We buy for a group of public hospitals and are tendering for a floor-mounted C-arm angiography system with its patient table, for heart and vessel work under X-ray.
It replaces worn-out units in existing rooms, whose ceilings can't carry equipment.

1. Volume: 150 systems a year.
2. Patients up to 204 kg, also with the top fully extended.
3. The beam must reach at least 800 mm of the patient, from the head end, without shifting them on the top.
4. The top moves by hand at least 950 mm along and 120 mm to each side. It lowers to 860 mm or less, travels at least 250 mm in height, and turns aside 75° each way.
5. The beam turns at least 90° to each side of the patient, and 40° toward head and feet. The stand swings 90° each way. Speed: 15°/s, and 30°/s for rotational scans about the patient. The detector moves at least 250 mm along the beam.
6. Our contract supplies the tube (48 kg), high-voltage tank (12 kg), collimator (15 kg), 31 cm detector (19 kg) and a cabinet with 48 V for the drives.
7. Floor points exist. Stand: twelve M20 on a 549.4 mm circle. Table: four M20 at 490 x 350 mm, on a 571.5 x 429 mm pad. Each has a 225 mm cable opening; their centres are 1,395 mm apart.
8. Door 1.1 x 2.0 m, clear height 2.6 m, total mass at most 1,400 kg.
9. After a stop or power cut, staff must draw the patient out by hand. Touching a person stops the motion. IEC 60601-1 and 60601-2-43 apply.
10. Wipe-down with disinfectant daily; 25 x 10 mm accessory rails to EN ISO 19054; scatter protection for the operator's legs.
11. Up to 15 cases a day. A failed motor is changed in the room within one shift.
12. Price aim: €60,000 without the items in 6.

Bidders are typically medium-sized equipment makers with machining, sheet metal, welding and assembly, and outside foundries, forges, extruders, gear cutters, plastics and rubber firms, printing services and electronics assemblers.

The designer's answer:

**What the patient and the arm weigh on**

1. **Table load.** 204 kg is 2.0 kN. With the top fully forward, a patient centred 900 mm from the head end lies 1,422 mm from the column: 2.0 × 1.422 = 2.85 kN m.
2. **Stand load.** I estimate 280 kg for the arc with tube and detector, and 3.9 kN m on the swivel bearing from all that hangs to one side. The worst floor bolt sees 4 × 3,900 / (12 × 0.549) = 2.4 kN.

**Keeping the C away from the patient's head**

3. **The arc stands beside the patient.** A centred arc of 640 mm inside radius stops the head 640 mm past the beam, and 800 mm is asked. I set the arc's middle plane 495 mm to one side, on an offset arm. The throat becomes 1,070 mm, and the top's end passes the beam by 927 mm. The price is an unbalanced pivot.
4. **Three axes meet 1,070 mm above the floor:** swivel, pivot and arc slide. The beam then keeps its aim in every pose, apart from the sag given under the weak spots.

**A foot low enough to pass under the table**

5. **The swivel motor sits back in the foot.** A pinion meshing directly with the swivel ring would stand 261 mm from the axis, where the foot's top is 140 mm high. The drive reaches 182 mm. A 112-tooth idler moves it out to 597 mm, where the top is at about 210 mm. The ratio is 867:1 and the drive gives 400 N m. A slip clutch lets staff push the stand round without power, but it slips at 600 N m, or about 600 / 1.5 = 400 N at the handle. That is hard for one person, so a lower slip torque has to be worked out before release.
6. **The L-arm is cored grey iron.** Aluminium would be lighter, but no drive lifts this piece; the price aim decides for iron. The deck is about 50 mm deep over the ring's rear edge, where it carries the foot's walls.

**Driving an arm that wants to fall**

7. **Pivot.** Arc, collar and lift hang to one side of the axis, which I estimate at 1,010 N m. The drive gives 1,200 N m rated and 2,000 peak at 466:1. At 30°/s the load takes 0.52 × 1,010 = 530 W of the motor's 1 kW. The brake holds 8 × 466 = 3,700 N m. The 17-tooth pinion is cut on the gearbox shaft: a bore for the 45 mm shaft would leave 6.5 mm under the teeth, less a keyway.
8. **Aluminium beyond the pivot.** Offset arm and collar are A356 castings; the arc is a hollow 6063 extrusion. Its 11,300 mm² over 1.96 m weighs 60 kg; steel would weigh about 170 kg and load the pivot and the mass limit.
9. **Arc guide.** Eight 40 mm rollers run in tracks in the arc's flanks. With the pivot at 90°, 280 kg acts 0.48 m from the rollers: 1.3 kN m over 168 mm, or about 4 kN a roller. That would dent aluminium, so hard stainless strips line the tracks.
10. **Arc drive.** A belt round the back needs tensioning and guarding. I use a steel toothed segment in the far flank. With the detector lowered, I estimate the arc's unbalance at about 520 N m at worst; the drive gives 880.

**Moving the detector without trapping a finger**

11. **Lift.** Two size 20 rails and a 16 x 5 ball screw carry about 50 kg, 490 N, against 1,400 N rated. The room's height allows the motor in line above the screw, with no belt. The lift's supports pass through 7 mm slots, under the 8 mm that admits a finger.

**A long top on a short column**

12. **Column.** A welded ram runs between bolted side plates on eight size 25 blocks. Their rows are 144 mm apart, so 2.85 kN m becomes a 20 kN couple. The blocks bear on milled groove edges, not on screw friction. The jack lifts about 5 kN and is rated for 10.
13. **Top.** A bought carbon sandwich lies on two aluminium beams, each with a 10 mm S355 keel. At full reach the keel's 97 mm depth stands over the front blocks. From the patient each takes 2.0 × 1.514 / 2 = 1.5 kN m, or about 140 MPa through a screw hole. The top's own weight has still to be added, and the sum set against IEC 60601-1's safety factor.
14. **Brakes that let go.** Spring brakes would hold the patient inside the C after a power cut. Magnet-applied brakes free the top against 40 N of drag along and 20 N across. A spring tooth lock holds the table's swivel; a knob releases it.

**People, cables and cleaning**

15. **Contact.** Safety edges and capacitive sensors on the tube end, detector, lift box and pedestal stop the motion. Lead-rubber panels 3 mm thick hang from the near rail.
16. **Cables and water** rise through the floor and the swivel ring, pass the pivot's bore, and cross to the arc in one corrugated hose with a swivelling elbow. The leads from the floor plug in at sockets in the foot. The table has its own sockets and hanging loops. The leads of the pedestal's two safety edges pass a notch in each apron: without it they would lie within 0.3 mm of plate edges, and with it they keep at least 1 mm.

**Making, at 150 a year**

- Sand castings, machined: L-arm, offset arm, collar.
- Extrusions: arc (stretch-bent, then milled), long beams, rail clamps.
- Laser-cut plate, milled or welded where needed: floor plate, cheeks, column, ram, lift head. The table base is flame-cut.
- Sawn bar: bearers and cross beams.
- Laser-cut, bent sheet: pedestal skins, brackets.
- Vacuum-formed ABS: large covers. Injection-moulded ABS: elbow, box and pinion covers, control boxes.
- Nylon powder printing: hose fittings, joystick plinths.
- Turned or hobbed: pins, stops, gears.
- Cut edges, which could cut a hand or a lead if left square: rounded by 1 mm along the arc's tracks, and by 0.5 mm before painting wherever else a hand or a lead can reach. The model draws only the arc's.
- Bought: slewing rings, gearmotors, jack, rails, rollers, ball screw, tabletop, sensors, controls.

**Assembly**

1. Floor plate, swivel ring, then the L-arm with its swivel drive.
2. Pivot drive, offset arm with pivot bearing, collar, near cheek, arc motor.
3. Arc, pinion, toothed segment, far cheek.
4. Tube end, lift and detector with their covers, collar covers, hose, head cover.
5. Table base, column, ram, cross carriage, top, controls, skirt.

For service, the swivel motor comes out under the foot's lid, the pivot motor through the riser's back and the arc motor through a window in the near cheek. Each takes its brake along, so before release pivot, arc, lift and table height need a service lock that holds the load in any pose; its strength has still to be worked out.

**Check against the brief**

- Volume: not shown. No large part needs an injection mould, but capacity for 150 a year, in house and at suppliers, has to be worked out.
- 204 kg at full reach: to be tested under load.
- Beam reach: met, 927 mm.
- Table: met; 1,100 mm along, ±140 mm across, 780 to 1,080 mm high, ±90°.
- Angles: met for tilt and swivel, to be checked about the patient; +117/−90° about the patient, 50° headward, 45° footward, ±100° swivel. On the side where the hose swings down to the foot, it may brush the L-arm in the 15° beyond −90°. It carries the tube's 500 V, so the controller ends the pivot at −90°, and a buffer stands about 3° further on. That is just the 90° asked, and whether the hose clears the L-arm there with the arc fully tilted must still be checked.
- Speeds: to be tested; drives are rated for 20°/s, and 38°/s at the pivot.
- Detector travel: met, 300 mm.
- Imaging units: drawn at the masses given; the buyer must still give their outlines and bolt patterns.
- 48 V supply: met for the drives. Open until the buyer answers: whether the cabinet also holds the servo amplifiers and gives 24 V for brakes and sensors, and 500 V and 400 V for the tube, and who supplies cooling water.
- Floor points: met; twelve M20 on 549.4 mm, four M20 at 490 x 350 mm on a 571.5 x 429 mm base, 225 mm openings, centres 1,395 mm apart.
- Door: met; the L-arm is 1,850 x 660 x 1,160 mm.
- Clear height: met; the highest point in any pose is 2.33 m.
- Mass: met. The budget was 1,110 kg; iron and table frame bring it to about 1,240 kg.
- Drawing the patient out: to be tested.
- Stopping on contact: missed on the L-arm, offset arm, collar, arc, tube elbow, sides of the tube's shroud and bowl, lift cover, sides of the lift box, detector hood, the pedestal's long sides and tabletop, which have no contact sensors; to be tested elsewhere. Before release all but the tabletop need contact sensors, which on the arc must pass the collar without tripping, and the jack needs a load cell that stops the tabletop. Both add cost, and their response has to be tested.
- IEC 60601-1 and 60601-2-43: to be tested.
- Disinfectant on the paint, and the leg shielding: to be tested. Accessory rails: met in section, 25 x 10 mm; their strength to EN ISO 19054 is to be tested.
- 15 cases a day: to be tested.
- Motor change in one shift: missed. With a motor and its brake out, nothing holds pivot, arc, lift or table height until the service lock is worked out.
- Price: not costed. The iron L-arm, laser-cut plate, formed covers and one 400 W motor size for swivel and arc serve it.

Weak spots: the L-arm sags the beam's centre by an estimated 2 mm, and offset arm and arc add about 1 mm each, so the first machine must be measured. The model still lacks every change named here as due before release: the swivel clutch's lower slip torque, the service lock, the added contact sensors and the jack's load cell.

design.py (build123d, millimetres) builds the pieces and their assembly, and ends with product, the parts list, where each made piece names the folder of its shop programs. Its other words: bodies: what moves as one, the first standing still; joins: how the copies of a body hold; joints: a tree, each at 0 in the pose drawn; stops: copies that meet at the end of a range; couples: gears, screws, belts and cables; cables: drawn only; order: each copy with the way it comes from, and how far; show: about six seconds of the product at work; stands: false if it is held, hung or bolted down; mounted: what a wall, door or bench holds; beside: lies by the product; carries: the load of its use; yearly: how many are made in a year; spec: the ratings, loads, sizes and flows of such a product; drives: what moves each axis; tools: tool points with their payload; unit: two parts of one bought reducer or screw. Part 1 of 6:

FILE: design.py
"""Floor-mounted C-arm angiography system: three-axis positioner with detector lift, and floating-top patient table."""
import math
from collections import namedtuple
from functools import cache

from build123d import *


XP, XN, YP, YN, ZP, ZN = (1, 0, 0), (-1, 0, 0), (0, 1, 0), (0, -1, 0), (0, 0, 1), (0, 0, -1)
BOTH = (-1, 1)
CUT, KEEP = Mode.SUBTRACT, Mode.INTERSECT


def frame(origin, z_dir=ZP, x_dir=None):
    return Plane(origin, x_dir=x_dir or (YP if abs(tuple(z_dir)[0]) == 1 else None if tuple(z_dir)[0] else XP), z_dir=z_dir).location


def polar(radius, angle):
    return radius * math.cos(math.radians(angle)), radius * math.sin(math.radians(angle))


def bolt_circle(diameter, count, start=0):
    return [polar(diameter / 2, start + 360 * k / count) for k in range(count)]


def grid(across, along):
    return [(i * across / 2, j * along / 2) for i in BOTH for j in BOTH]


def slope(angle):
    return math.tan(math.radians(angle))


# ---- Sizes: general. Outlines are lists of corners (x, y, radius).
ISO_HEIGHT = 1070
TABLE_X = 1395
FLOOR, ISO, TABLE = Location(), Pos(0, 0, ISO_HEIGHT), Pos(TABLE_X, 0, 0)
CAST_DRAFT, FORM_DRAFT, MOULD_DRAFT = 1.1, 3, 1
COVER_WALL = 3
RUN = 0.04  # play of rolling guides, a side
LEAD_IN, PIN_PLAY = 0.5, 0.02
SEAT_DEPTH, SEAT_PLAY, SEAT_MARGIN = 2, 0.5, 4  # rails, blocks and slewing rings lie in milled seats that are left bare
DOWEL_D, DOWEL_SLIP_D, DOWEL_LENGTH, DOWEL_SET = 8, 8.05, 24, 14
BACKLASH = 0.15
PITCH = {3: 0.5, 4: 0.7, 5: 0.8, 6: 1, 8: 1.25, 10: 1.5, 12: 1.75, 16: 2, 20: 2.5}
CLEARANCE = {3: 3.2, 4: 4.5, 5: 5.5, 6: 6.6, 8: 9, 10: 11, 12: 13.5, 20: 22}
CAP_HEAD = {3: (5.5, 2.5), 4: (7, 3), 5: (8.5, 4), 6: (10, 5), 8: (13, 6), 10: (16, 8), 12: (18, 10), 16: (24, 14)}  # diameter, key
BUTTON_HEAD = {3: (5.7, 2), 4: (7.6, 2.5), 5: (9.5, 3), 6: (10.5, 4)}
COUNTERBORE = {3: 6, 4: 8.5, 5: 9.5, 6: 11, 8: 14.5, 10: 17.5, 12: 20, 20: 46}

# ---- Gearmotors: those of swivel and arc have a keyed shaft; the pivot's has its pinion cut on the shaft
GEAR_BOLTS, GEAR_PILOT = 76, 70
Gearmotor = namedtuple("Gearmotor", "size height motor length pilot shaft")
SMALL_DRIVE, LARGE_DRIVE = Gearmotor(100, 88, 60, 150, GEAR_PILOT, 30), Gearmotor(116, 125, 100, 180, 80, 45)
MOTOR_PLUGS = (0.4, 0.68)  # along the motor
ENCODER_D, ENCODER_T = 36, 12  # on the swivel's output shaft, behind its slip clutch
SHAFT_D, SHAFT_SHOULDER, PINION_WIDTH = 22, 22, 25
KEY_WIDTH, KEY_TOP = 6, 13.8  # DIN 6885
END_WASHER_D, END_WASHER_T = 32, 3
MODULE, PINION_TEETH = 3, 18
PIVOT_MODULE, PIVOT_PINION_TEETH, PIVOT_FACE = 4, 17, 40
SENSOR_LENGTH, SENSOR_PITCH, SENSOR_FLATS = 36, 1, 6  # M12 x 1 barrel, IEC 60947-5-2

# ---- Sockets and junction boxes
Bracket = namedtuple("Bracket", "width height")
STAND_BRACKET, TWIN_BRACKET, BRACKET_T, BRACKET_FOOT, HOSE_WINDOW = Bracket(160, 140), Bracket(80, 60), 3, 48, (-34, 34, 15, 40, 8)
SOCKET_D, CONSOLE_SOCKET_D, SOCKET_PITCH, SOCKET_BACK, SOCKET_FRONT, SOCKET_PLAY, PLUG_LENGTH = 20, 16, 40, 12, 18, 0.4, 52
JUNCTION, JUNCTION_EARS, JUNCTION_EAR_T = (78, 20, 18), 90, 3

# ---- Floor and swivel
FLOOR_PLATE_D, FLOOR_PLATE_T, CABLE_OPENING = 648, 15, 225
ANCHOR_CIRCLE = 549.4
BASE_RING_T, BASE_RING_Z, BASE_RING_SPAN = 2, (1, 25), 179.5
Ring = namedtuple("Ring", "bore race outside height step inner_bolts outer_bolts")  # slewing rings
SWIVEL_RING = Ring(240, 364, 456, 50, 5, 296, 412)
PIVOT_RING = Ring(110, 250, 340, 45, 5, 150, 300)
TABLE_RING = Ring(230, 310, 386, 40, 5, 266, 356)
RING_RELIEF, SPIGOT, DECK_PILOT, RISER_PILOT = 8, 4, 256, 124
SWIVEL_TEETH, IDLER_TEETH, PIVOT_TEETH, TABLE_TEETH = 156, 112, 88, 132
IDLER_Z, IDLER_T, IDLER_CLAMPS = 38, 20, bolt_circle(260, 5, 36)
IDLER_X = -MODULE * (SWIVEL_TEETH + IDLER_TEETH) / 2
SWIVEL_PINION_X = IDLER_X - MODULE * (IDLER_TEETH + PINION_TEETH) / 2
BEARING_BORE, BEARING_SPLIT, BEARING_D, BEARING_W = 25, 33.6, 52, 15  # 6205
BEARING_SEAT = BEARING_D - 0.01
DECK_SEAT = FLOOR_PLATE_T - SEAT_DEPTH + SWIVEL_RING.height
BELLY_SEAT, BELLY_T, BELLY_X, BELLY_DOWEL = 35, 8, (-915, -470), (-565, 124)
MOTOR_PLATE_Z, MOTOR_PLATE_T, MOTOR_POST_D = 72, 10, 20
MOTOR_POSTS = [(x, s * 66) for x in (-600, -685) for s in BOTH]
SWIVEL_RANGE, SWIVEL_BUFFER_R, SWIVEL_BUFFER_ANGLE = (-100, 100), 298, 108
SOCKETS_X, SOCKETS_Z, WATER_X, DRAIN_D, PINION_RELIEF = -960, 51, -855, 10, (66, 3)

# ---- L-arm
RISER_BACK, RISER_FRONT, RISER_HALF, RISER_TOP = -1520, -1270, 125, 1190
SOLE, FOOT_TOP, KNEE_X, DISC_R, DISC_TOP = 30, 225, -660, 330, 85
L_WALL, L_EDGE = 11, 12
L_SIDE = [(RISER_BACK, SOLE, 22), (DISC_R + 40, SOLE, 0), (DISC_R + 40, DISC_TOP, 0), (0, DISC_TOP, 300), (KNEE_X, FOOT_TOP, 120), (-1075, FOOT_TOP, 30),
          (RISER_FRONT, 460, 30), (RISER_FRONT, RISER_TOP, 22), (-1430, RISER_TOP, 30), (RISER_BACK, 1120, 30)]
L_ROOM = [(-1507, 52, 14), (DISC_R + 40, 52, 0), (DISC_R + 40, 74, 0), (-1, 74, 300), (-661, 214, 110), (-1080, 214, 40), (-1281, 456, 40), (-1281, 730, 40),
          (-1298, 780, 40), (-1298, 1172, 14), (-1426, 1172, 20), (-1507, 1110, 20)]
FLARE = math.degrees(math.asin(DISC_R / math.hypot(KNEE_X, RISER_HALF)) - math.atan2(RISER_HALF, -KNEE_X))
FLARE_Y = RISER_HALF + (DISC_R - KNEE_X) * slope(FLARE)
L_PLAN = [(-1600, -RISER_HALF, 0), (KNEE_X, -RISER_HALF, 200), (DISC_R, -FLARE_Y, DISC_R), (DISC_R, FLARE_Y, DISC_R), (KNEE_X, RISER_HALF, 200), (-1600, RISER_HALF, 0)]
HAUNCH_X = -150  # the deck is deepest over the ring's rear edge, where it carries the foot's side walls
DECK_BOSS, DECK_UNDERSIDE = (250, 344), [(DISC_R, 78, 0), (180, 64, 300), (HAUNCH_X, 64, 300), (-480, 178, 0), (DISC_R, 178, 0)]
LID_X, LID_SIZE, LID_LAP, LID_SEAT, LID_T = -843, (326, 216), 20, FOOT_TOP - 3, 2  # the swivel motor comes out here
LID_CORNERS = (20, 60)  # of the opening, toward the riser and toward the knee, where the foot twists most
PIVOT_SEAT, PIVOT_SEAT_FROM, GEAR_SEAT, BACK_SEAT = -1275, 730, -1294, -1516
GEAR_SEAT_OUTLINE, SENSOR_SPOT_D = [(-71, 796, 11), (71, 796, 11), (71, 924, 11), (-71, 924, 11)], 24
PIVOT_BORE, TOP_WINDOW_D = 100, 190
BACK_WINDOW, BACK_PANEL = (88, 570, 940), (108, 545, 950)  # half width, from, to
PANEL_T, BACK_PANEL_T = 3, 5
HATCH_SIZE, HATCH_CORNER, HATCH_Z, HATCH_LAP, HATCH_T = (110, 100), 14, (86, 158), 16, 2
RAMP = (FOOT_TOP - DISC_TOP) / -KNEE_X
CROWN = slope(CAST_DRAFT) * math.hypot(1, RAMP)
HATCH_X, HATCH_Y = -275, -110
HATCH = frame((HATCH_X, HATCH_Y, DISC_TOP - RAMP * HATCH_X + CROWN * HATCH_Y), (RAMP, -CROWN, 1), (1, 0, -RAMP))
HANDLE_X, HANDLE_D, HANDLE_RISE, HANDLE_REACH, HANDLE_BEND, HANDLE_THREAD, GRIP_LENGTH = -1395, 16, 92, 140, 32, 18, 100

# ---- Pivot and offset arm, about the isocentre
PIVOT_RANGE = (-90, 117)  # beyond -90 the hose could brush the L-arm
PIVOT_PINION_Z = ISO_HEIGHT - PIVOT_MODULE * (PIVOT_TEETH + PIVOT_PINION_TEETH) / 2
DRUM_BACK, DRUM_R, DRUM_PILOT = PIVOT_SEAT + PIVOT_RING.height, 205, 270
PIVOT_BUFFER_R, PIVOT_STOP_R, PIVOT_STOP_ANGLE, PIVOT_OVERRUN = 190, 195, 148, 6
STOP_BLOCK, STOP_BLOCK_T, STOP_NOSE = (60, 25), 20, (16, 43)
HEAD_RIM, HEAD_POST, HEAD_EDGE, HEAD_GAP = DRUM_BACK - 3, 20, 16, 3
HEAD_DEPTH = HEAD_RIM - BACK_SEAT + HEAD_POST + COVER_WALL
HEAD_ROWS = [(0, 205, 205, 203), (100, 193, 192, 180), (200, 174, 169, 128), (HEAD_DEPTH, 146, 130, 62)]  # depth, half width, half height, corner radius
PINION_COVER_HALF, PINION_COVER_FROM, PINION_COVER_DEPTH = 105, 735, 48
THROAT, ARM_BACK, ARM_HALF, ARM_Y, ARM_WALL, ARM_EDGE = 1070, -1215, 158, (362, 630), 12, 20
COLLAR_BACK, COLLAR_FLANGE, STOCK = -1010, 14, 6
ARM_PLAN = [(-220, THROAT, 0), (ARM_Y[0], THROAT, 36), (ARM_Y[0], 960, 0), (ARM_Y[1], 960, 0), (ARM_Y[1], -ARM_BACK, 90), (-220, -ARM_BACK, 0)]  # y, -x
DRUM = [(DRUM_BACK - STOCK, 0, 0), (-1082, 0, 0), (-1088, 172, 18), (-1150, 200, 160), (DRUM_BACK - STOCK, DRUM_R, 0)]  # x, radius
DRUM_ROOM = [(-1198, 0, 0), (-1098, 0, 0), (-1102, 164, 10), (-1153, 187, 120), (-1202, 190, 8)]
ARM_PORT_Y, ARM_PORT_D = 470, 56
HOSE_X, HOSE_SEAT, HOSE_Y, HOSE_D, HOSE_BEND, HOSE_PAD, HOSE_PAD_T = -1068, ARM_Y[1] - 2, 712, 92, 55, (110, 150), 9.5
LIMITER_D, LIMITER_LENGTH = 10, 8.5
HOSE_BORE, CUFF, CUFF_SLIT = 84, 40, (3, 30)
LIP_D, LIP_Z, LIP_PLAY, LIP_ROOM, FELT_T, FLANGE_COLLAR = 100, (2, 5), 0.6, 7.5, 3, 12  # the hose elbow swivels on its lip

# ---- Arc and collar, about the isocentre; angles rise from -x toward +z
ARC_IN, ARC_OUT, ARC_Y, ARC_END, ARC_BENT, ARC_STOCK = 640, 765, (400, 590), -121, 82, 2
ARC_MID_R, ARC_MID_Y = 702, sum(ARC_Y) / 2
ARC_RANGE = (-50, 45)
TRACK, TRACK_DEPTH, STRIP_T, STRIP_W, BOND = (668, 712.5), 24, 2, 22, 0.1
STRIP_SPAN, FLOOR_STRIP_SPAN, ARC_BUFFER_ANGLES = (-62, 77), (-61, 74.5), (-63.5, 76.3)
RACK_MODULE, RACK_TEETH, ARC_PINION_TEETH = 5, 300, 28
RACK_IN, RACK_REBATE, RACK_Y, RACK_T, RACK_SPAN, RACK_BOLT_R = 725, 724.5, 568, 20, (-48, 54), 734.5
RACK_TIP, RACK_GUARD_T, ARC_PINION_FACE, PINION_HUB_D = RACK_MODULE * (RACK_TEETH + 2) / 2, 2, 18, 44
ARC_VOID = [(652, 458, 6), (680, 458, 6), (680, 436, 6), (724, 436, 6), (724, 458, 6), (753, 458, 6), (753, 532, 6), (724, 532, 6), (724, 554, 6), (680, 554, 6), (680, 532, 6), (652, 532, 6)]
ARC_END_Z = 691.5
ARC_END_BOLTS = [(ARC_MID_Y + y, ARC_END_Z + z) for y, z in grid(106, 89)]
ARC_END_DOWELS = [(422, 736), (568, 643)]
ARC_PINION_X = -RACK_MODULE * (RACK_TEETH + ARC_PINION_TEETH) / 2
COLLAR = [(-593, 289, 20), (-762, 430, 40), (-880, 300, 200), (-945, 160, 60), (COLLAR_BACK, 160, 20), (COLLAR_BACK, -160, 20), (-890, -160, 60), (-800, -245, 50), (-628, -203, 20), (-710, 50, 590)]
COLLAR_Y, COLLAR_MOUTH, WEB_Y, CAST_STOCK = (395, 595), 770, (547, 559), 3
WEB_PAD = [(ARC_PINION_X - 58, -58, 12), (-750, -58, 12), (-750, 58, 12), (ARC_PINION_X - 58, 58, 12)]
CHEEK_T, CHEEK_INSET, CHEEK_POST, CHEEK_EDGE = 15, 5, 30, 14
CHEEK_BOLTS = [(-763, 397), (-862, 280), (-984, 134), (-984, -134), (-795, -221)]
CHEEK_LUGS = (94, 147, 135, 225, 255)  # the way from each bolt to the wall that its lug grows from
SENSOR_WAY, WEB_CLAMPS = (-905, 100), [(-830, 200), (-930, -90), (-820, -130)]
MOTOR_WINDOW = [(-54, -54, 10), (54, -54, 10), (54, 54, 10), (48, 60, 10), (48, 230, 14), (-38, 230, 14), (-38, 70, 10), (-54, 54, 10)]  # the arc motor comes out here
CHEEK_POSTS = [(-720, 310), (-960, 0), (-740, -170)]
ROLLER_D, ROLLER_W, ROLLER_STUD, ROLLER_STUD_LENGTH, ROLLER_NECK, ROLLER_CORE = 40, 18, 16, 33, 7, 28
ROLLER_ANGLES = ((18.5, -9), (22.5, -13))  # on the inner strip, and on the outer
TRACK_GUARD, TRACK_GUARD_T, TRACK_GUARD_ANGLES = (38, 26), 12, (24.8, -15.3)
NIP_GUARD_R, NIP_GUARD_ANGLES = RACK_TIP + 1.5 + TRACK_GUARD_T / 2, (26, -15.5)
ROLLER_R = tuple(wall - s * (BOND + STRIP_T + ROLLER_D / 2 + RUN / 2) for s, wall in zip(BOTH, TRACK))
CLOCK_PIN_D, CLOCK_PIN_R = 3, 12
SADDLE_ANGLE, SADDLE_HALF, SADDLE_T, SADDLE_RISE, SADDLE_PORT_D = 8, 75, 12, 48, 50
SADDLE_TURN = 50  # the saddle's mouth rises toward the detector, so that it and the hose pass over the foot


def on_arc(radius, angle, y):
    x, z = polar(radius, angle)
    return -x, y, z


SADDLE = ISO * frame(on_arc(ARC_IN, SADDLE_ANGLE, ARC_MID_Y), on_arc(-1, SADDLE_ANGLE, 0), YP)
SADDLE_DUCT = Pos(0, 0, SADDLE_RISE) * Rot(SADDLE_TURN, 0, 0)

# ---- Tube end, about the focal spot
FOCUS_DROP = 720
FOCUS = Pos(0, 0, ISO_HEIGHT - FOCUS_DROP)
BEAM_Z, BEAM_SECTION, BEAM_WALL, BEAM_CORNER, BEAM_END = FOCUS_DROP - ARC_END_Z, (120, 60), 5, 10, 540
FLANGE_T, CRADLE_T = 20, 15
BEAM_X = ARC_END + FLANGE_T + BEAM_SECTION[0] / 2
TUBE_HALF, TUBE_SIDE, TUBE_TOP = 190, 115, 110
COLLIMATOR_TOP, EAR_T = 267, 8
SHROUD_POST, CAP_POST, CAP_TRAVEL, BOWL_POST = 30, 50, 9, 100
SHROUD_POSTS, CAP_POSTS, BOWL_POSTS = grid(210, 210), bolt_circle(280, 4), grid(200, 60)
BEAM_WAY_D, BEAM_WAY_Y, BUMPER_LEAD, WELL_X, WELL_Z, WELL_Y, TANK_HALF = 39, 175, (BEAM_X, 178), 176, 20, -172, 125
SEAM_Z, SHROUD_TOP = -38, COLLIMATOR_TOP + SHROUD_POST + COVER_WALL  # the seam between shroud and bowl is level
SHROUD_ROWS = [(0, 274, 274, 200), (70, 267, 267, 192), (170, 250, 250, 170), (260, 225, 225, 140), (SHROUD_TOP - SEAM_Z, 199, 199, 112)]
BOWL_ROWS = [(0, 274, 274, 200), (TUBE_TOP + BOWL_POST + COVER_WALL + SEAM_Z - 1, 262, 262, 188)]
SHROUD_EDGE, BOWL_EDGE, BEAM_PORT_D = 10, 110, 220
SHROUD_NOTCH = [(BEAM_X - 64, -70, 12), (BEAM_X + 64, -70, 12), (BEAM_X + 64, BEAM_Z + 34, 12), (BEAM_X - 64, BEAM_Z + 34, 12)]
CAP_HALF, CAP_CORNER, CAP_EDGE, TUBE_BUMPER_T = 194, 108, 14, 12
ELBOW_PLAN = [(-200, ARC_Y[1], 0), (-200, ARC_Y[0], 0), (-108, ARC_Y[0], 6), (-108, 150, 0), (60, 150, 0), (60, ARC_Y[1], 120)]
ELBOW_HALF, ELBOW_EDGE, ELBOW_GAP, ELBOW_BOSSES = 63.5, 18, 0.6, [(BEAM_X, 320), (BEAM_X, 430)]
ELBOW_NECK, NECK_RISE = [(-118, 150, 20), (70, 150, 20), (70, 305, 20), (-118, 305, 20)], 10

# ---- Profile rails: rail width, height, counterbore depth, screw; block width, length, height over all, hole pattern, thread depth
Guide = namedtuple("Guide", "width height sunk screw block_width block_length rise across along depth")
SIZE_20, SIZE_25 = Guide(20, 17.5, 8.5, 5, 44, 77, 30, 32, 36, 7), Guide(23, 22, 9, 6, 48, 84, 40, 35, 35, 8)  # HGH20CA on HGR20, HGH25CA on HGR25
RAIL_PITCH = 60

# ---- Detector lift, heights above the floor as it stands
LIFT_RANGE = (-270, 30)
LIFT_HALF, TRAY_Y, TRAY_FLOOR, TRAY_Z, TRAY_RIM, LIFT_EDGE = 150, (347, 392), 378, (1605, 2235), 25, 45
HEAD_WEB_T, HEAD_WEB_Z, HEAD_TIES, HEAD_TIE_HEIGHT = 12, (1670, 1828), (400, 576), 142
HEAD_INSIDE, TONGUE_T, TONGUE_Y, HEAD_WEB_CLAMPS = -ARC_END - HEAD_WEB_T, 5, (332, 396), [(430, 90), (560, 90)]
TONGUE_X = HEAD_INSIDE + TONGUE_T / 2
SLOT_W, SLOT_Z = 7, (1628, 2124)  # under the 8 that IEC 60601-1 allows for a finger
LIFT_RAIL_X, LIFT_RAIL_Z, LIFT_RAIL, LIFT_BLOCKS = 68, 1870, 480, (1710, 1788)
CARRIAGE_Y, CARRIAGE_T = TRAY_FLOOR - SIZE_20.rise, 12
SCREW_Y, NUT_BLOCK_Z, NUT_BLOCK, NUT_D, NUT_FLANGE_T = 310, 1650, (66, 52, 40), 28, 10
MOUNT_Z, MOUNT_HEIGHT = 1980, 85
LIFT_BUFFER_X, LIFT_BUFFER_D = 96, 20
LIFT_BUFFER_Z = (HEAD_WEB_Z[0] - LIFT_RANGE[1] - LIFT_BUFFER_D / 2, HEAD_WEB_Z[1] - LIFT_RANGE[0] + LIFT_BUFFER_D / 2)
GUSSET_X, GUSSET_T = 133, 12
LIFT_COVER_SIDE = [(420, 1510, 0), (420, 2262, 0), (212, 2190, 90), (134, 1530, 50)]  # y, z
COVER_BLOCKS, COVER_BLOCK_X, COVER_BLOCK = (1860, 2140), 135, (30, 25)
BOX_Y, BOX_Z, BOX_EDGE, BOX_LEAD = (396, 606), (1655, 1850), 12, (30, 70)
DETECTOR_TOP, DETECTOR_PLATE_T, DETECTOR_STEP, DETECTOR_FACE, GRID_T = 1585, 20, 1553, 1490, 27
DETECTOR_HALF, DETECTOR_CORNER, DETECTOR_BODY, FIELD, BUMPER_HALF, BUMPER_EDGE = 238, 42, 400, 310, 222, 10
HOOD_POST = 90
HOOD_TOP = DETECTOR_PLATE_T + HOOD_POST + COVER_WALL
HOOD_NOSE = 7  # degrees that the hood's front leans back
HOOD_SIDE = [(-60, -DETECTOR_HALF - 60 * slope(HOOD_NOSE), 0), (90, -DETECTOR_HALF + 90 * slope(HOOD_NOSE), 50), (HOOD_TOP, 30, 900), (HOOD_TOP, DETECTOR_HALF - 6, 60), (-60, DETECTOR_HALF + 3.2, 0)]  # z, y
HOOD_NOTCH = [(-142, 151, 46), (142, 151, 46), (LIFT_HALF, 300, 12), (-LIFT_HALF, 300, 12)]
HOOD_KEY_RISE = 27
DETECTOR = Pos(0, 0, DETECTOR_TOP)

# ---- Table, about its swivel axis
TABLE_TOP_Z, HEIGHT_RANGE, CROSS_RANGE, LONG_RANGE = 1050, (-270, 30), (-140, 140), (-1100, 0)
TABLE_SWIVEL_RANGE, TABLE_STOP_R, LOCK_FACE, LOCK_STROKE = (-90, 90), 214, 20, 8
LOCK_R, LOCK_TOP = MODULE * TABLE_TEETH / 2, SEAT_DEPTH - TABLE_RING.step
RELEASE_D, RELEASE_THREAD = 6, 12
TOP_LENGTH, TOP_T, TOP_END, TOP_HALF, TOP_FOOT_HALF, TOP_STEP = 2997, 35, 1775, 233.5, 305, 25
TABLE_BASE, TABLE_BASE_T = (571.5, 429), 40
TURNTABLE_Z, TURNTABLE_T, TURNTABLE, TURNTABLE_WAY = TABLE_BASE_T + TABLE_RING.height - 2 * SEAT_DEPTH, 20, (607, 453), (-85, 0)
COLUMN_FOOT, SPINDLE_TOP, COLUMN_BUFFER = TURNTABLE_Z + TURNTABLE_T, 580, 6
SIDE_PLATE_Y, SIDE_PLATE_HALF, END_PLATE_X, PLATE_T, BLOCK_SEAT = 175, 210, 185, 15, 4
RAM_Y, RAM_HALF, RAM_SHOULDER, RAM_FOOT, NUT_PLATE_Z = SIDE_PLATE_Y + BLOCK_SEAT - SIZE_25.rise + SEAT_DEPTH, 140, 178, 370, 510
RAM_WEB_X, RAM_WEB_T = 120, 10
COLUMN_RAIL, COLUMN_RAIL_X, COLUMN_BLOCKS, COLUMN_SCREWS, COLUMN_DOWEL_Z = 530, 95, (443, 587), (130, 260, 390, 520), 455
SIDE_HORN, RAM_HORN, HORN_WINDOW = (128, 625), (115, RAM_FOOT + COLUMN_RAIL + 1), (134, 202)  # half width and top: the guides reach up through the head plate
RAM_DOG_Z, RAM_STUD, RAM_DOG = 420, (16, 15), (28, 30)
SIDE_WINDOW, END_WINDOW = (-150, 150, 45, 270, 25), (-90, 90, -30, 140, 20)  # across, up, corner radius
RAM_WINDOW, WEB_WINDOW = (-60, 60, 180, 445, 30), (-80, 80, -295, -40, 30)
BASE_CLAMPS, END_CLAMPS, RAM_CLAMPS = grid(360, 350), [(x, 230 + y) for x, y in grid(260, 340)], [(x, 250 + y) for x, y in grid(110, 460)]
JACK_FOOT_T, JACK_NUT_D, JACK_NUT_BOLTS = 14, 50, 65
LONG_BEAM_Y, LONG_BEAM_T, LONG_BEAM_LIP, LONG_RAIL, LONG_RAIL_Y = (212, 304), 22, (6, 34), 1740, 268
LONG_BEAM_Z, TOP_HOLE_D = TABLE_TOP_Z - TOP_T - LONG_BEAM_T, 9.8
LONG_SEAT = LONG_BEAM_Z + SEAT_DEPTH
KEEL_T, KEEL_SCREWS = 10, range(110, 1700, 120)
KEEL = [(30, 1014, 2), (30, 974, 10), (600, 917, 300), (1300, 917, 300), (1770, 984, 10), (1770, 1014, 2)]  # x, z
LONG_MID = TOP_END - 5 - LONG_RAIL / 2
LONG_BEAM_SECTION = [(LONG_BEAM_Y[0], 0, 1), (LONG_BEAM_Y[1] - LONG_BEAM_LIP[0], 0, 2), (LONG_BEAM_Y[1] - LONG_BEAM_LIP[0], -LONG_BEAM_LIP[1], 2), (LONG_BEAM_Y[1], -LONG_BEAM_LIP[1], 2),
                     (LONG_BEAM_Y[1], LONG_BEAM_T, 1), (LONG_BEAM_Y[0], LONG_BEAM_T, 1)]
BEARER_TOP, BEARER_SECTION, BEARER_Y, BEARER_X = LONG_SEAT - SIZE_25.rise + SEAT_DEPTH, (80, 45), 257, (-290, 1135)
LONG_BLOCKS, LONG_BRAKE_X, LONG_DOG, BEARER_WAY_X, BEARER_WAY_D = (92, 622), 420, (280, 232), 494, 13
CROSS_BEAM, CROSS_RAIL, CROSS_RAIL_X, CROSS_BLOCK_Y, CROSS_DOG_X = (100, 25), 600, 240, 108, 203
CROSS_Z = BEARER_TOP - BEARER_SECTION[1] - CROSS_BEAM[1]
CROSS_SEAT = CROSS_Z + SEAT_DEPTH
SCALE, SCALE_Y, SCALE_OVERRUN, READ_GAP, READ_X = (10, 1.5), -18.5, 20, 1, 530  # magnetic scales beside the rails
HEAD_PLATE_TOP, HEAD_PLATE = CROSS_SEAT - SIZE_25.rise + SEAT_DEPTH, (616, 462)
RAM_TOP = HEAD_PLATE_TOP - PLATE_T
COLUMN_TOP = RAM_TOP + HEIGHT_RANGE[0] - COLUMN_BUFFER
DOG_D, DOG_HEIGHT, STUD = 20, 30, (10, 12)  # stud: thread, length
TABLE_DOG_ANGLE = 2 * math.degrees(math.asin(DOG_D / 2 / TABLE_STOP_R))
SKIN_T, APRON_T, SKIN_BEND = 1.5, 2, 6
LOWER_SKIN_Z, LOWER_SEAM_X, UPPER_SKIN_Z, APRON_Z = (45, 508), 100, (470, 802), (780, HEAD_PLATE_TOP)
SKIN_EDGE, SKIN_EDGE_WAY = (8, 20, 440), (292, 60)  # a safety edge on each end's lower rim
SKIN_X = TURNTABLE[0] / 2 + SKIN_T
GLAND_PANEL, GLAND_PANEL_Z, GLAND_PANEL_T, GLAND_Z, BUNDLE_Y, PEDAL_LEAD_Y = (400, 130), 120, 2, 143, 40, -160
BUNDLE_D = 40
RAIL_SECTION, RAIL_OUTSIDE, RAIL_Z, RAIL_LENGTH = (10, 25), 333.5, 1000, 1700  # EN ISO 19054 medical rail, 25 x 10
RAIL_SPACER_D, RAIL_SPACER = 14, RAIL_OUTSIDE - RAIL_SECTION[0] - LONG_BEAM_Y[1]
RAIL_POSTS = [LONG_MID + 400 * k for k in range(-2, 3)]
CLAMP_FACE, CLAMP_LENGTH, KNOB_STUDS = -352, 64, (32, 60)
CLAMP_SCREWS = [(s * 20, 10, 0) for s in BOTH]
CLAMP_SECTION = [(0, -24, 2), (33, -24, 2), (33, -8, 1), (28.5, -8, 0.5), (28.5, -13.1, 0), (17.9, -13.1, 0), (17.9, 12.5, 0),
                 (28.5, 12.5, 0), (28.5, 8, 0.5), (33, 8, 1), (33, 22, 2), (0, 22, 2)]  # takes the 25 x 10 rail
SKIRT_X, SKIRT_BAR, SKIRT_BAR_WALL, SKIRT_BAR_CORNER, SKIRT_BAR_Z = (-800, 495), 35, 4, 6, 1006
SKIRT_T, SKIRT_TOP, SKIRT_SCREW_Z = 3, 1006, 998
SKIRT_CLAMP_X, SKIRT_STAY_X, POST_CLAMP_X, HOLDER_X = 395, 85, 1610, 1690
FOOT_SKIRT, HEAD_SKIRT, SHIELD_FLAP = (88, 480, 305), (-800, 85, 275), (-810, -110, 668)  # from, to, hem
STRAPS, STRAP_SECTION, STRAP_Z, FLAP_BAR, FLAP_BAR_Z = (-590, -255), (30, 6), (858, 1022), (545, 6, 20), 880
POST_D, POST_HEIGHT, POST_OFFSET, POST_KNOB_X = 20, 112, (-22, 9, 22), 20
HOLDER_T, HOLDER_W, HOLDER_Z, HOLDER_REACH, HOLDER_LIP, HOLDER_BEND = 3, 58, (-80, 24), 44, 36, 4
CONSOLE_DEPTH, CONSOLE_HEIGHT, CONSOLE_TOP, CONSOLE_TILT, CONSOLE_WALL, CONSOLE_CORNER, CONSOLE_EDGE = 140, 74, 42, 8, 3.5, 32, 20
CONSOLE_BACK, CONSOLE_BLOCK, CONSOLE_BLOCK_Z = polar(CONSOLE_WALL, CONSOLE_TILT)[0], (60, 15), -4
INSERT_D, PANEL_POST = 5, 60
PANEL_POSTS = [[(-104, 36), (104, 36), (-55, -26), (55, -26)], [(-139, 36), (102, 36), (-139, -30), (139, -30)]]
TABLE_CONSOLE_X, TABLE_CONSOLE_W, STAND_CONSOLE_X, STAND_CONSOLE_W = 905, 280, 1228, 350
PANEL_HOLE, GUARD_D, HOOP, FRONT_GUARD = 22.5, 8, (76, 100, 30), (200, 42, 20)  # hoops: span, height, bend radius
RUNG_D, RUNG_Z, PLINTH_D, PLINTH_T, BARREL_LENGTH = 5, 62, 58, 14, 26
FOOTSWITCH, FOOT_BASE, FOOT_BASE_T, FOOT_GUARD, FOOT_GUARD_T, FOOT_GUARD_BEND = Pos(1730, -828, 0), (300, 205), 12, (-50, 100, 138), 3, 45
BOARD, BOARD_T, BOARD_HOLES, BOARD_POST = (100, 70), 1.6, grid(90, 60), 10
BOARD_PLUGS = {"cabinet": (-16, -26), "stop loop": (18, -26), "brake A": (39, -11), "brake B": (39, 9), "input 1": (-22, 26), "input 2": (0, 26), "input 3": (22, 26)}
CONSOLE_BOARD, CONSOLE_BOARD_AT, CONSOLE_BOARD_HOLES, BOARD_INSERT_D = (88, 48), (58, 4), grid(78, 38), 4
CONSOLE_PLUGS = {"bus": (-25, -17.5), "keys": (22, -17.5), "stick 1": (-21, 17.5), "stick 2": (0, 17.5), "stick 3": (21, 17.5)}
LOCK_WAY, KEY_LEAD_HOLE, BUSH_D, CLINCH_HOLE = (-232, 0), 7, 13, 5.4

# ---- Where the pieces that have a frame of their own stand
SWIVEL_AT, TABLE_RING_AT = Pos(0, 0, FLOOR_PLATE_T - SEAT_DEPTH), TABLE * Pos(0, 0, TABLE_BASE_T - SEAT_DEPTH)
PIVOT_AT = ISO * frame((DRUM_BACK, 0, 0), XN, ZN) * Rot(0, 0, 180 / PIVOT_TEETH)
IDLER_AT = Pos(IDLER_X, 0, IDLER_Z)
SWIVEL_DRIVE = frame((SWIVEL_PINION_X, 0, MOTOR_PLATE_Z + MOTOR_PLATE_T), ZN, XP)
PIVOT_DRIVE = frame((GEAR_SEAT, 0, PIVOT_PINION_Z), XP, ZP)
ARC_DRIVE = ISO * frame((ARC_PINION_X, WEB_Y[0], 0), YP, ZN)
BELLY_AT, MOTOR_PLATE_AT = Pos(0, 0, BELLY_SEAT - BELLY_T), Pos(SWIVEL_PINION_X, 0, MOTOR_PLATE_Z)
BACK_PANEL_AT = frame((BACK_SEAT - BACK_PANEL_T, 0, (BACK_PANEL[1] + BACK_PANEL[2]) / 2), XP)
HEAD_COVER_AT = ISO * frame((HEAD_RIM, 0, 0), XN)
PINION_COVER_AT = ISO * frame((PIVOT_SEAT, 0, 0), XP)
HANDLE_AT, LID_AT, SOCKETS_AT = Pos(HANDLE_X, 0, RISER_TOP), Pos(LID_X, 0, LID_SEAT), Pos(SOCKETS_X, 0, SOCKETS_Z)
HOSE_ELBOW_AT = ISO * frame((HOSE_X, HOSE_SEAT, 0), YP, ZP)
CHEEKS_AT = [ISO * frame((0, y, 0), YN) for y in (COLLAR_Y[0], COLLAR_Y[1] + CHEEK_T)]
CHEEK_COVERS_AT = [ISO * frame((0, COLLAR_Y[0] - 1, 0), YN), ISO * frame((0, COLLAR_Y[1] + 1, 0), YP)]
ARC_AT = ISO * frame((0, 0, 0), YP, XN)
RACK_TURN = 180 / RACK_TEETH
RACK_AT = ARC_AT * Pos(0, 0, RACK_Y) * Rot(0, 0, RACK_TURN)
RACK_GUARD_AT = RACK_AT * Pos(0, 0, RACK_T)
FLANGE_AT = FOCUS * frame((ARC_END, ARC_MID_Y, BEAM_Z), XP)
BEAM_AT = FOCUS * frame((BEAM_X, TUBE_SIDE + CRADLE_T, BEAM_Z), YP)
CRADLE_AT = FOCUS * frame((0, TUBE_SIDE + CRADLE_T, 0), YN)
SHROUD_AT, BOWL_AT = FOCUS * Pos(0, 0, SEAM_Z), FOCUS * frame((0, 0, SEAM_Z - 1), ZN)
CAP_AT, ELBOW_AT = FOCUS * Pos(0, 0, SHROUD_TOP + TUBE_BUMPER_T), FOCUS * Pos(0, 0, BEAM_Z)
HEAD_WEBS_AT = [frame((x, 0, HEAD_WEB_Z[0]), XP) for x in (ARC_END, -ARC_END - HEAD_WEB_T)]
HEAD_TIES_AT = [frame((0, y + HEAD_WEB_T, sum(HEAD_WEB_Z) / 2), YN) for y in HEAD_TIES]
TRAY_AT, CARRIAGE_AT = frame((0, TRAY_Y[1], TRAY_Z[0]), YN), frame((0, CARRIAGE_Y, HEAD_WEB_Z[0]), YN)
NUT_BLOCK_AT, MOUNT_AT = Pos(0, SCREW_Y, NUT_BLOCK_Z), Pos(0, SCREW_Y, MOUNT_Z)
NUT_AT, LIFT_MOTOR_AT = NUT_BLOCK_AT * Pos(0, 0, NUT_BLOCK[2]), MOUNT_AT * Pos(0, 0, MOUNT_HEIGHT)
BOX_AT = Pos(0, BOX_Y[0], BOX_Z[0])
RIM_AT, BUMPER_AT = frame((0, 0, DETECTOR_TOP - 1), ZN), frame((0, 0, DETECTOR_FACE), ZN)
TURNTABLE_AT, JACK_AT = TABLE * Pos(0, 0, TURNTABLE_Z), TABLE * Pos(0, 0, COLUMN_FOOT)
NUT_PLATE_AT, HEAD_PLATE_AT, CROSS_AT = TABLE * Pos(0, 0, NUT_PLATE_Z), TABLE * Pos(0, 0, RAM_TOP), TABLE * Pos(0, 0, CROSS_Z)
END_PLATES_AT = [TABLE * frame((x, 0, COLUMN_FOOT), XP) for x in (-END_PLATE_X - PLATE_T, END_PLATE_X)]
LOCK_AT = TABLE * Pos(-LOCK_R, 0, TURNTABLE_Z)
RELEASE_AT = LOCK_AT * frame((LOCK_R - SKIN_X - 2, 0, LOCK_TOP - LOCK_FACE / 2), XN)
WATER_AT, TABLE_SOCKETS_AT = Pos(WATER_X, 0, BELLY_SEAT), TABLE * Pos(-252, -120, COLUMN_FOOT) * Rot(0, 0, 90)
CROSS_BEAMS_AT = [CROSS_AT * Pos(s * CROSS_RAIL_X, 0, 0) for s in BOTH]
SCALES_AT = [TABLE * frame(spot, ZN, way) * Pos(0, SCALE_Y, SEAT_DEPTH) for spot, way in (((-CROSS_RAIL_X, 0, CROSS_SEAT), YP), ((READ_X, LONG_RAIL_Y, LONG_SEAT), XP))]
GLAND_PANEL_AT = TABLE * frame((SKIN_X, 0, GLAND_PANEL_Z), XP)
BEARERS_AT = [TABLE * Pos(0, s * BEARER_Y, BEARER_TOP - BEARER_SECTION[1] / 2) for s in BOTH]
LONG_BEAM_AT, TOP_AT = TABLE * Pos(LONG_MID, 0, LONG_BEAM_Z), TABLE * Pos(0, 0, TABLE_TOP_Z - TOP_T)
SKIRT_Y = CLAMP_FACE - SKIRT_BAR
SKIRT_BAR_AT = TABLE * Pos(0, SKIRT_Y + SKIRT_BAR / 2, SKIRT_BAR_Z)
SKIRT_AT, FLAP_AT = TABLE * frame((0, SKIRT_Y, SKIRT_TOP), YN), TABLE * frame((0, SKIRT_Y - SKIRT_T, SKIRT_TOP), YN)
STRAP_FACE = SKIRT_Y - 2 * SKIRT_T - STRAP_SECTION[1]
FLAP_BAR_AT = TABLE * Pos(sum(STRAPS) / 2, STRAP_FACE - FLAP_BAR[1] / 2, FLAP_BAR_Z)


def on_rail(x):
    return TABLE * Pos(x, CLAMP_FACE, RAIL_Z)


CONSOLES_AT, SKIRT_CLAMPS_AT = [on_rail(TABLE_CONSOLE_X), on_rail(STAND_CONSOLE_X)], [on_rail(SKIRT_STAY_X), on_rail(SKIRT_CLAMP_X)]
RAIL_POSTS_AT = [TABLE * frame((x, s * LONG_BEAM_Y[1], RAIL_Z), (0, s, 0)) for s in BOTH for x in RAIL_POSTS]
PANEL_ON_CONSOLE = Pos(0, -polar(CONSOLE_DEPTH / 2, CONSOLE_TILT)[0], CONSOLE_TOP) * Rot(CONSOLE_TILT, 0, 0)
PANELS_AT = [at * PANEL_ON_CONSOLE for at in CONSOLES_AT]
TUBS_AT = [at * frame((0, 0, 0), ZN) for at in PANELS_AT]
BOARD_SEATS = [BACK_PANEL_AT * Pos(0, -40, BACK_PANEL_T), END_PLATES_AT[0] * frame((0, 260, 0), ZN)]


def on_panel(which, x, y):
    return PANELS_AT[which] * Pos(x, y, PANEL_T)


PLINTHS_AT = [on_panel(1, x, 18) for x in (-110, -20, 70)]


def on_bracket(home, *places):
    """Sockets by column and row."""
    return [home * frame((0, SOCKET_PITCH * column, SOCKET_PITCH * row), XP) for column, row in places]


def on_cheeks(radius, angles, turn=0):
    """Places on the near cheek, then on the far one; x points away from the isocentre, or is turned from there."""
    return [ISO * frame(on_arc(radius, a, y), way, on_arc(1, a + turn, 0)) for y, way in zip(COLLAR_Y, (YP, YN)) for a in angles]


def rail_holes(length):
    count = math.ceil(length / RAIL_PITCH)
    return [RAIL_PITCH * (k - (count - 1) / 2) for k in range(count)]


# ---- Pieces with several copies. Rails and blocks: x along the rail, z up from its seat.
AT = {
    "Base ring half": [Rot(0, 0, a) for a in (90, 270)],
    "Twin bracket": [WATER_AT, TABLE_SOCKETS_AT],
    "Water coupling": on_bracket(WATER_AT, (-0.5, 1), (0.5, 1)),
    "Generator socket": on_bracket(SOCKETS_AT, (-0.5, 3), (0.5, 3)),
    "Motor socket": on_bracket(SOCKETS_AT, (1.5, 1), (1.5, 2), (0.5, 2), (-0.5, 2), (-1.5, 3)),  # swivel, pivot, arc, lift, anode
    "Signal socket": on_bracket(SOCKETS_AT, (1.5, 3), (-1.5, 2), (-1.5, 1)),  # board, detector, collimator
    "Jack socket": on_bracket(TABLE_SOCKETS_AT, (-0.5, 1)),
    "Table socket": on_bracket(TABLE_SOCKETS_AT, (0.5, 1)),
    "Junction box": [FOCUS * Pos(BEAM_X, 225, BEAM_Z + BEAM_SECTION[1] / 2), HEAD_TIES_AT[0] * frame((0, HEAD_TIE_HEIGHT / 2, HEAD_WEB_T / 2), YP),
                     END_PLATES_AT[0] * frame((0, 370, 0), ZN), HEAD_PLATE_AT * Pos(-105, 0, PLATE_T) * Rot(0, 0, 90), CROSS_BEAMS_AT[1] * Pos(30, 0, CROSS_BEAM[1]) * Rot(0, 0, 90)],
    "Belly dowel": [frame((BELLY_DOWEL[0], s * BELLY_DOWEL[1], BELLY_SEAT + DOWEL_SET), ZN) for s in BOTH],
    "Collar dowel": [ISO * frame((COLLAR_BACK - DOWEL_SET, ARM_PORT_Y, s * 80), XP) for s in BOTH],
    "Arc dowel": [ISO * frame((ARC_END - DOWEL_SET, y, s * z), XP) for s in BOTH for y, z in ARC_END_DOWELS],
    "Column dowel": [TABLE * frame((e * (END_PLATE_X + PLATE_T / 2), s * (SIDE_PLATE_Y - DOWEL_SET), COLUMN_DOWEL_Z), (0, s, 0)) for e in BOTH for s in BOTH],
    "Hose flange": [HOSE_ELBOW_AT * Rot(0, 0, a) for a in (0, 180)],
    "Hose clip": [HOSE_ELBOW_AT * frame((HOSE_BEND + CUFF, 0, HOSE_Y - HOSE_SEAT), XP), SADDLE * SADDLE_DUCT * frame((HOSE_Y - ARC_MID_Y, 0, -HOSE_BEND - CUFF), ZN, YP)],
    "Stop block": [ISO * Rot(s * PIVOT_STOP_ANGLE, 0, 0) * frame((PIVOT_SEAT, 0, PIVOT_STOP_R), (0, 0, s), (0, -s, 0)) for s in BOTH],
    "Motor post": [Pos(x, y, BELLY_SEAT) for x, y in MOTOR_POSTS],
    "End washer": [at * Pos(0, 0, SHAFT_SHOULDER + PINION_WIDTH) for at in (SWIVEL_DRIVE, ARC_DRIVE)] + [frame((IDLER_X, 0, BELLY_SEAT - BELLY_T), ZN)],
    "Brake board": [at * Pos(0, 0, BOARD_POST) for at in BOARD_SEATS],
    "Console board": [at * Pos(*CONSOLE_BOARD_AT, -PANEL_POST) for at in PANELS_AT],
    "Follower stud": on_cheeks(ROLLER_R[0], ROLLER_ANGLES[0]),
    "Roller stud": on_cheeks(ROLLER_R[1], ROLLER_ANGLES[1]),
    "Track guard": [at * Rot(90, 0, 0) for at in on_cheeks(sum(TRACK) / 2, TRACK_GUARD_ANGLES) + on_cheeks(NIP_GUARD_R, NIP_GUARD_ANGLES, 90)[2:]],
    "Inner strip": [ARC_AT * Pos(0, 0, y) * Rot(0, 0, STRIP_SPAN[0]) for y in (ARC_Y[0] + 1, ARC_Y[1] - 1 - STRIP_W)],
    "Side strip": [ARC_AT * Pos(0, 0, y) for y in (ARC_Y[0] + TRACK_DEPTH - BOND - STRIP_T, ARC_Y[1] - TRACK_DEPTH + BOND)],
    "Lift rail": [frame((s * LIFT_RAIL_X, TRAY_FLOOR, LIFT_RAIL_Z), YN, ZP) for s in BOTH],
    "Lift block": [frame((s * LIFT_RAIL_X, TRAY_FLOOR, z), YN, ZP) for s in BOTH for z in LIFT_BLOCKS],
    "Head tie": HEAD_TIES_AT,
    "End plate": END_PLATES_AT,
    "Gusset": [frame((s * GUSSET_X - GUSSET_T / 2, TRAY_Y[0], TRAY_Z[0]), XP) for s in BOTH],
    "Cover block": [frame((s * COVER_BLOCK_X, TRAY_Y[0], z), YN, (s, 0, 0)) for s in BOTH for z in COVER_BLOCKS],
    "Hood key": [DETECTOR * Rot(0, 0, turn) * Pos(0, -DETECTOR_HALF, 0) * Rot(90 - lean, 0, 0) * Pos(0, HOOD_KEY_RISE, 0) for turn, lean in ((0, HOOD_NOSE), (90, FORM_DRAFT), (-90, FORM_DRAFT))],
    "Side plate": [TABLE * frame((0, s * SIDE_PLATE_Y, COLUMN_FOOT), (0, s, 0), (-s, 0, 0)) for s in BOTH],
    "Ram side": [TABLE * frame((0, s * (RAM_Y - PLATE_T), RAM_FOOT), (0, s, 0), (-s, 0, 0)) for s in BOTH],
    "Ram web": [TABLE * frame((s * RAM_WEB_X, 0, RAM_TOP), (s, 0, 0), (0, s, 0)) for s in BOTH],
    "Column rail": [TABLE * frame((e * COLUMN_RAIL_X, s * (RAM_Y - SEAT_DEPTH), RAM_FOOT + COLUMN_RAIL / 2), (0, s, 0), ZP) for s in BOTH for e in BOTH],
    "Column block": [TABLE * frame((e * COLUMN_RAIL_X, s * (RAM_Y - SEAT_DEPTH), z), (0, s, 0), ZP) for z in COLUMN_BLOCKS for s in BOTH for e in BOTH],
    "Cable bush": [END_PLATES_AT[0] * frame((55, 440, 0), ZN), HEAD_PLATE_AT * Pos(-160, 0, PLATE_T), TABLE * Pos(-50, 0, RAM_HORN[1] + SKIN_T)],
    "Beam bush": [FLANGE_AT * frame((0, 0, FLANGE_T), ZN)] + [FOCUS * frame((BEAM_X, BEAM_WAY_Y, BEAM_Z + s * BEAM_SECTION[1] / 2), (0, 0, s)) for s in BOTH],
    "Cross beam": CROSS_BEAMS_AT,
    "Read head": [at * frame((0, 0, SIZE_25.rise - SEAT_DEPTH), ZN) for at in SCALES_AT],
    "Beam keel": [TABLE * frame((0, y, 0), YN) for y in (KEEL_T - LONG_BEAM_Y[0], LONG_BEAM_Y[0])],
    "Cross rail": [TABLE * frame((s * CROSS_RAIL_X, 0, CROSS_SEAT), ZN, YP) for s in BOTH],
    "Cross block": [TABLE * frame((x, y, CROSS_SEAT), ZN, YP) for x, y in grid(2 * CROSS_RAIL_X, 2 * CROSS_BLOCK_Y)],
    "Cross brake": [TABLE * frame((CROSS_RAIL_X, 0, CROSS_SEAT), ZN, YP)],
    "Long rail": [TABLE * frame((LONG_MID, s * LONG_RAIL_Y, LONG_SEAT), ZN) for s in BOTH],
    "Long block": [TABLE * frame((x, s * LONG_RAIL_Y, LONG_SEAT), ZN) for s in BOTH for x in LONG_BLOCKS],
    "Long brake": [TABLE * frame((LONG_BRAKE_X, s * LONG_RAIL_Y, LONG_SEAT), ZN) for s in BOTH],
    "Apron": [TABLE * Rot(0, 0, a) for a in (0, 180)],
    "Accessory rail": [TABLE * Pos(LONG_MID, s * (RAIL_OUTSIDE - RAIL_SECTION[0] / 2), RAIL_Z) * Rot(0, 0, 90 + 90 * s) for s in BOTH],
    "Rail spacer": RAIL_POSTS_AT,
    "Bar plug": [SKIRT_BAR_AT * frame((x, 0, 0), (s, 0, 0)) for s, x in zip(BOTH, SKIRT_X)],
    "Knob clamp": [on_rail(SKIRT_CLAMP_X)],
    "Post clamp": [on_rail(POST_CLAMP_X)],
    "Rail clamp": [*CONSOLES_AT, on_rail(SKIRT_STAY_X), on_rail(HOLDER_X)],
    "Console socket": [at * Pos(0, 0, CONSOLE_HEIGHT) for at in TUBS_AT],
    "Console block": [at * frame((0, -CONSOLE_BACK, CONSOLE_BLOCK_Z), YN, ZP) for at in CONSOLES_AT],
    "Shield strap": [TABLE * Pos(x, STRAP_FACE + STRAP_SECTION[1] / 2, STRAP_Z[0]) for x in STRAPS],
    "Joystick": [on_panel(0, x, 8) for x in (-30, 20, 70)] + [at * Pos(0, 0, PLINTH_T) for at in PLINTHS_AT],

    "Joystick plinth": PLINTHS_AT,
    "Panning handle": [on_panel(0, -85, 14)],
    "Stop button": [on_panel(1, 135, 22)],
    "Console key": [on_panel(1, x, -38) for x in (-105, -42, 21, 84)],
    "Guard hoop": [on_panel(0, s * 124, 0) * Rot(0, 0, 90) for s in BOTH],
    "Front guard": [on_panel(0, 0, -42)],
    "Pedal switch": [FOOTSWITCH * Pos(s * 72, -20, FOOT_BASE_T) for s in BOTH],
    "Bundle gland": [TABLE * frame((SKIN_X + GLAND_PANEL_T, BUNDLE_Y, GLAND_Z), XP)],
    "Lead gland": [TABLE * frame((SKIN_X + GLAND_PANEL_T, PEDAL_LEAD_Y, GLAND_Z), XP)],
}
RAIL_FRONT = -CLAMP_FACE - RAIL_OUTSIDE
AT |= {
    "Socket nut": [at * frame((0, 0, -BRACKET_T), ZN) for name in ("Water coupling", "Generator socket", "Motor socket", "Signal socket", "Jack socket", "Table socket") for at in AT[name]],
    "Console socket nut": [at * frame((0, 0, -CONSOLE_WALL), ZN) for at in AT["Console socket"]],
    "Console plug": AT["Console socket"],
    "Swivel felt": AT["Hose flange"],
    "Skin edge": AT["Apron"],
    "Follower ring": AT["Follower stud"],
    "Load roller": AT["Roller stud"],
    "Side roller": AT["Roller stud"],
    "Roller nut": [at * frame((0, 0, -CHEEK_T), ZN) for pair in zip(AT["Roller stud"], AT["Follower stud"]) for at in pair],
    "Outer strip": AT["Inner strip"],
    "Upper skin": AT["Apron"],
    "Pedal": AT["Pedal switch"],
    "Joystick lever": AT["Joystick"],
    "Guard rung": [at * frame((0, 0, RUNG_Z), XP) for at in AT["Guard hoop"]],
    "Panel nut": [at * frame((0, 0, -PANEL_T), ZN) for at in AT["Panning handle"] + AT["Joystick"][:3] + PLINTHS_AT + AT["Stop button"]],
    "Clamp knob": [at * frame((0, RAIL_FRONT + RAIL_SECTION[0] / 2, -RAIL_SECTION[1] / 2), ZN) for at in AT["Rail clamp"]]
    + [at * frame((POST_KNOB_X, RAIL_FRONT, 0), YN) for at in AT["Post clamp"]],
    "Skirt knob": [at * frame((0, RAIL_FRONT, 0), YN) for at in AT["Knob clamp"]],
}

# ---- Fastenings. Each place lies on the face that the head bears on, z out of the work. grip: what the shank passes before its thread starts.
# Spacer bolts, buffers and dogs have a threaded stud, and a body (across, high) in place of a head. They, and all screws from M6 up, are set with thread lock.
Fix = namedtuple("Fix", "kind d length grip places body")
CAP, BUTTON, SPACER, BUFFER, DOG, ANCHOR, SENSOR, EARTHING, SHOULDER = "ISO4762", "ISO7380", "spacer", "buffer", "dog", "anchor", "sensor", "earthing", "shoulder"


def fix(kind, d, length, grip, homes, out, points, body=None):
    homes = homes if isinstance(homes, list) else [homes]
    return Fix(kind, d, length, grip, [home * frame(p, out) for home in homes for p in points], body)


def together(first, *others):
    return first._replace(places=first.places + [p for other in others for p in other.places])


def level(points, z):
    return [(x, y, z) for x, y in points]


def rail_screws(rails, guide, length, screw):
    seat = guide.height - guide.sunk
    return fix(CAP, guide.screw, screw, seat, AT[rails], ZP, [(x, 0, seat) for x in rail_holes(length)])


def block_screws(places, guide, screw, grip):
    return fix(CAP, guide.screw, screw, grip, places, ZP, level(grid(guide.along, guide.across), guide.rise + grip))


def on_top(posts, length=10, grip=COVER_WALL):
    return fix(BUTTON, posts.d, length, grip, posts.places, ZP, [(0, 0, posts.body[1] + grip)])


def nuts_on(screws):
    return [at * frame((0, 0, -screws.grip), ZN) for at in screws.places]


def bracket_screws(homes, bracket):
    return fix(CAP, 5, 10, BRACKET_T, homes, ZP, [(BRACKET_FOOT - 12, s * (bracket.width / 2 - 12), BRACKET_T) for s in BOTH])


def pinion_screw(drive):
    return fix(CAP, 8, 20, END_WASHER_T + 1, drive, ZP, [(0, 0, SHAFT_SHOULDER + PINION_WIDTH + END_WASHER_T)])


FIX = {
    "Floor bolt": fix(ANCHOR, 20, FLOOR_PLATE_T, FLOOR_PLATE_T, FLOOR, ZP, level(bolt_circle(ANCHOR_CIRCLE, 12), FLOOR_PLATE_T)),  # these and the table's go on through the floor slab
    "Base ring screw": fix(BUTTON, 4, 10, BASE_RING_T, [at * Rot(0, 0, a) for at in AT["Base ring half"] for a in (-84, 0, 84)], XP, [(FLOOR_PLATE_D / 2 + BASE_RING_T, 0, 8)]),
    "Bracket screw": together(bracket_screws(SOCKETS_AT, STAND_BRACKET), bracket_screws(AT["Twin bracket"], TWIN_BRACKET)),
    "Junction screw": fix(CAP, 3, 8, JUNCTION_EAR_T, AT["Junction box"], ZP, [(s * JUNCTION_EARS / 2, 0, JUNCTION_EAR_T) for s in BOTH]),
    "Swivel buffer": fix(BUFFER, *STUD, 0, FLOOR, ZP, [(*polar(SWIVEL_BUFFER_R, 180 + s * SWIVEL_BUFFER_ANGLE), FLOOR_PLATE_T) for s in BOTH], (20, 20)),
    "Swivel ring screw": fix(CAP, 10, 45, 33, SWIVEL_AT, ZP, level(bolt_circle(SWIVEL_RING.outer_bolts, 12, 15), 33)),
    "Deck screw": fix(CAP, 10, 30, 9, FLOOR, ZP, level(bolt_circle(SWIVEL_RING.inner_bolts, 10, 18), DECK_SEAT + 9)),
    "Belly screw": fix(CAP, 8, 20, BELLY_T, BELLY_AT, ZN, [(x, s * y, 0) for x, y in ((-895, 99), (-750, 99), (-590, 118)) for s in BOTH]),
    "Motor post screw": fix(CAP, 8, 55, 47, FLOOR, ZP, level(MOTOR_POSTS, MOTOR_PLATE_Z + MOTOR_PLATE_T)),
    "Earth screw": together(*(fix(EARTHING, 5, 8, 0, homes, out, points) for homes, out, points in (
        (SOCKETS_AT, ZP, [(66, -60, 0)]), (CRADLE_AT, ZN, [(60, BEAM_Z, 0)]), (TURNTABLE_AT, ZP, [(-250, -200, TURNTABLE_T)]), (HEAD_PLATE_AT, ZP, [(-160, -80, PLATE_T)]),
        (CROSS_BEAMS_AT[1], ZP, [(30, -90, CROSS_BEAM[1])]), (TABLE, ZN, [(1695, s * LONG_DOG[1], LONG_BEAM_Z) for s in BOTH]), (AT["Console block"], ZP, [(30, 0, CONSOLE_BLOCK[1])])))),
    "Swivel drive screw": fix(CAP, 8, 25, MOTOR_PLATE_T, SWIVEL_DRIVE, ZP, level(grid(GEAR_BOLTS, GEAR_BOLTS), MOTOR_PLATE_T)),
    "Pivot drive screw": fix(CAP, 10, 140, LARGE_DRIVE.height, PIVOT_DRIVE, ZN, level(grid(GEAR_BOLTS, GEAR_BOLTS), -LARGE_DRIVE.height)),
    "Arc drive screw": fix(CAP, 8, 100, SMALL_DRIVE.height, ARC_DRIVE, ZN, level(grid(GEAR_BOLTS, GEAR_BOLTS), -SMALL_DRIVE.height)),
    "Swivel pinion screw, thread lock": pinion_screw(SWIVEL_DRIVE),
    "Arc pinion screw, thread lock": pinion_screw(ARC_DRIVE),
    "Idler screw, thread lock": fix(CAP, 8, 20, END_WASHER_T + 1, AT["End washer"][2], ZP, [(0, 0, END_WASHER_T)]),
    "Swivel sensor": fix(SENSOR, 12, 23, 0, FLOOR, ZP, [(IDLER_X + polar(MODULE * IDLER_TEETH / 2, 158)[0], polar(MODULE * IDLER_TEETH / 2, 158)[1], MOTOR_PLATE_Z + MOTOR_PLATE_T)]),
    "Pivot sensor": fix(SENSOR, 12, 23, 0, ISO, XN, [(GEAR_SEAT, *polar(PIVOT_MODULE * PIVOT_TEETH / 2, 245))]),
    "Arc sensor": fix(SENSOR, 12, 22, 0, ISO * Pos(ARC_PINION_X, 0, 0), YP, [on_arc(RACK_MODULE * ARC_PINION_TEETH / 2, 30, COLLAR_Y[1] + CHEEK_T)]),
    "Table sensor": fix(SENSOR, 12, 22, 0, TURNTABLE_AT, ZP, [(*polar(LOCK_R, 148), TURNTABLE_T)]),
    "Hatch screw": fix(BUTTON, 4, 10, HATCH_T, HATCH, ZP, level(grid(HATCH_SIZE[0] + HATCH_LAP, HATCH_SIZE[1] + HATCH_LAP), HATCH_T)),
    "Lid screw": fix(BUTTON, 4, 8, LID_T, LID_AT, ZP, level(grid(LID_SIZE[0] - 4 * LID_LAP, LID_SIZE[1] - LID_LAP), LID_T)),
    "Pivot ring screw": fix(CAP, 12, 40, PIVOT_SEAT - GEAR_SEAT, ISO, XN, [(GEAR_SEAT, y, z) for y, z in bolt_circle(PIVOT_RING.inner_bolts, 12, 15)]),
    "Drum screw": fix(CAP, 10, 50, 29, ISO, XN, [(DRUM_BACK - 29, y, z) for y, z in bolt_circle(PIVOT_RING.outer_bolts, 12, 15)]),
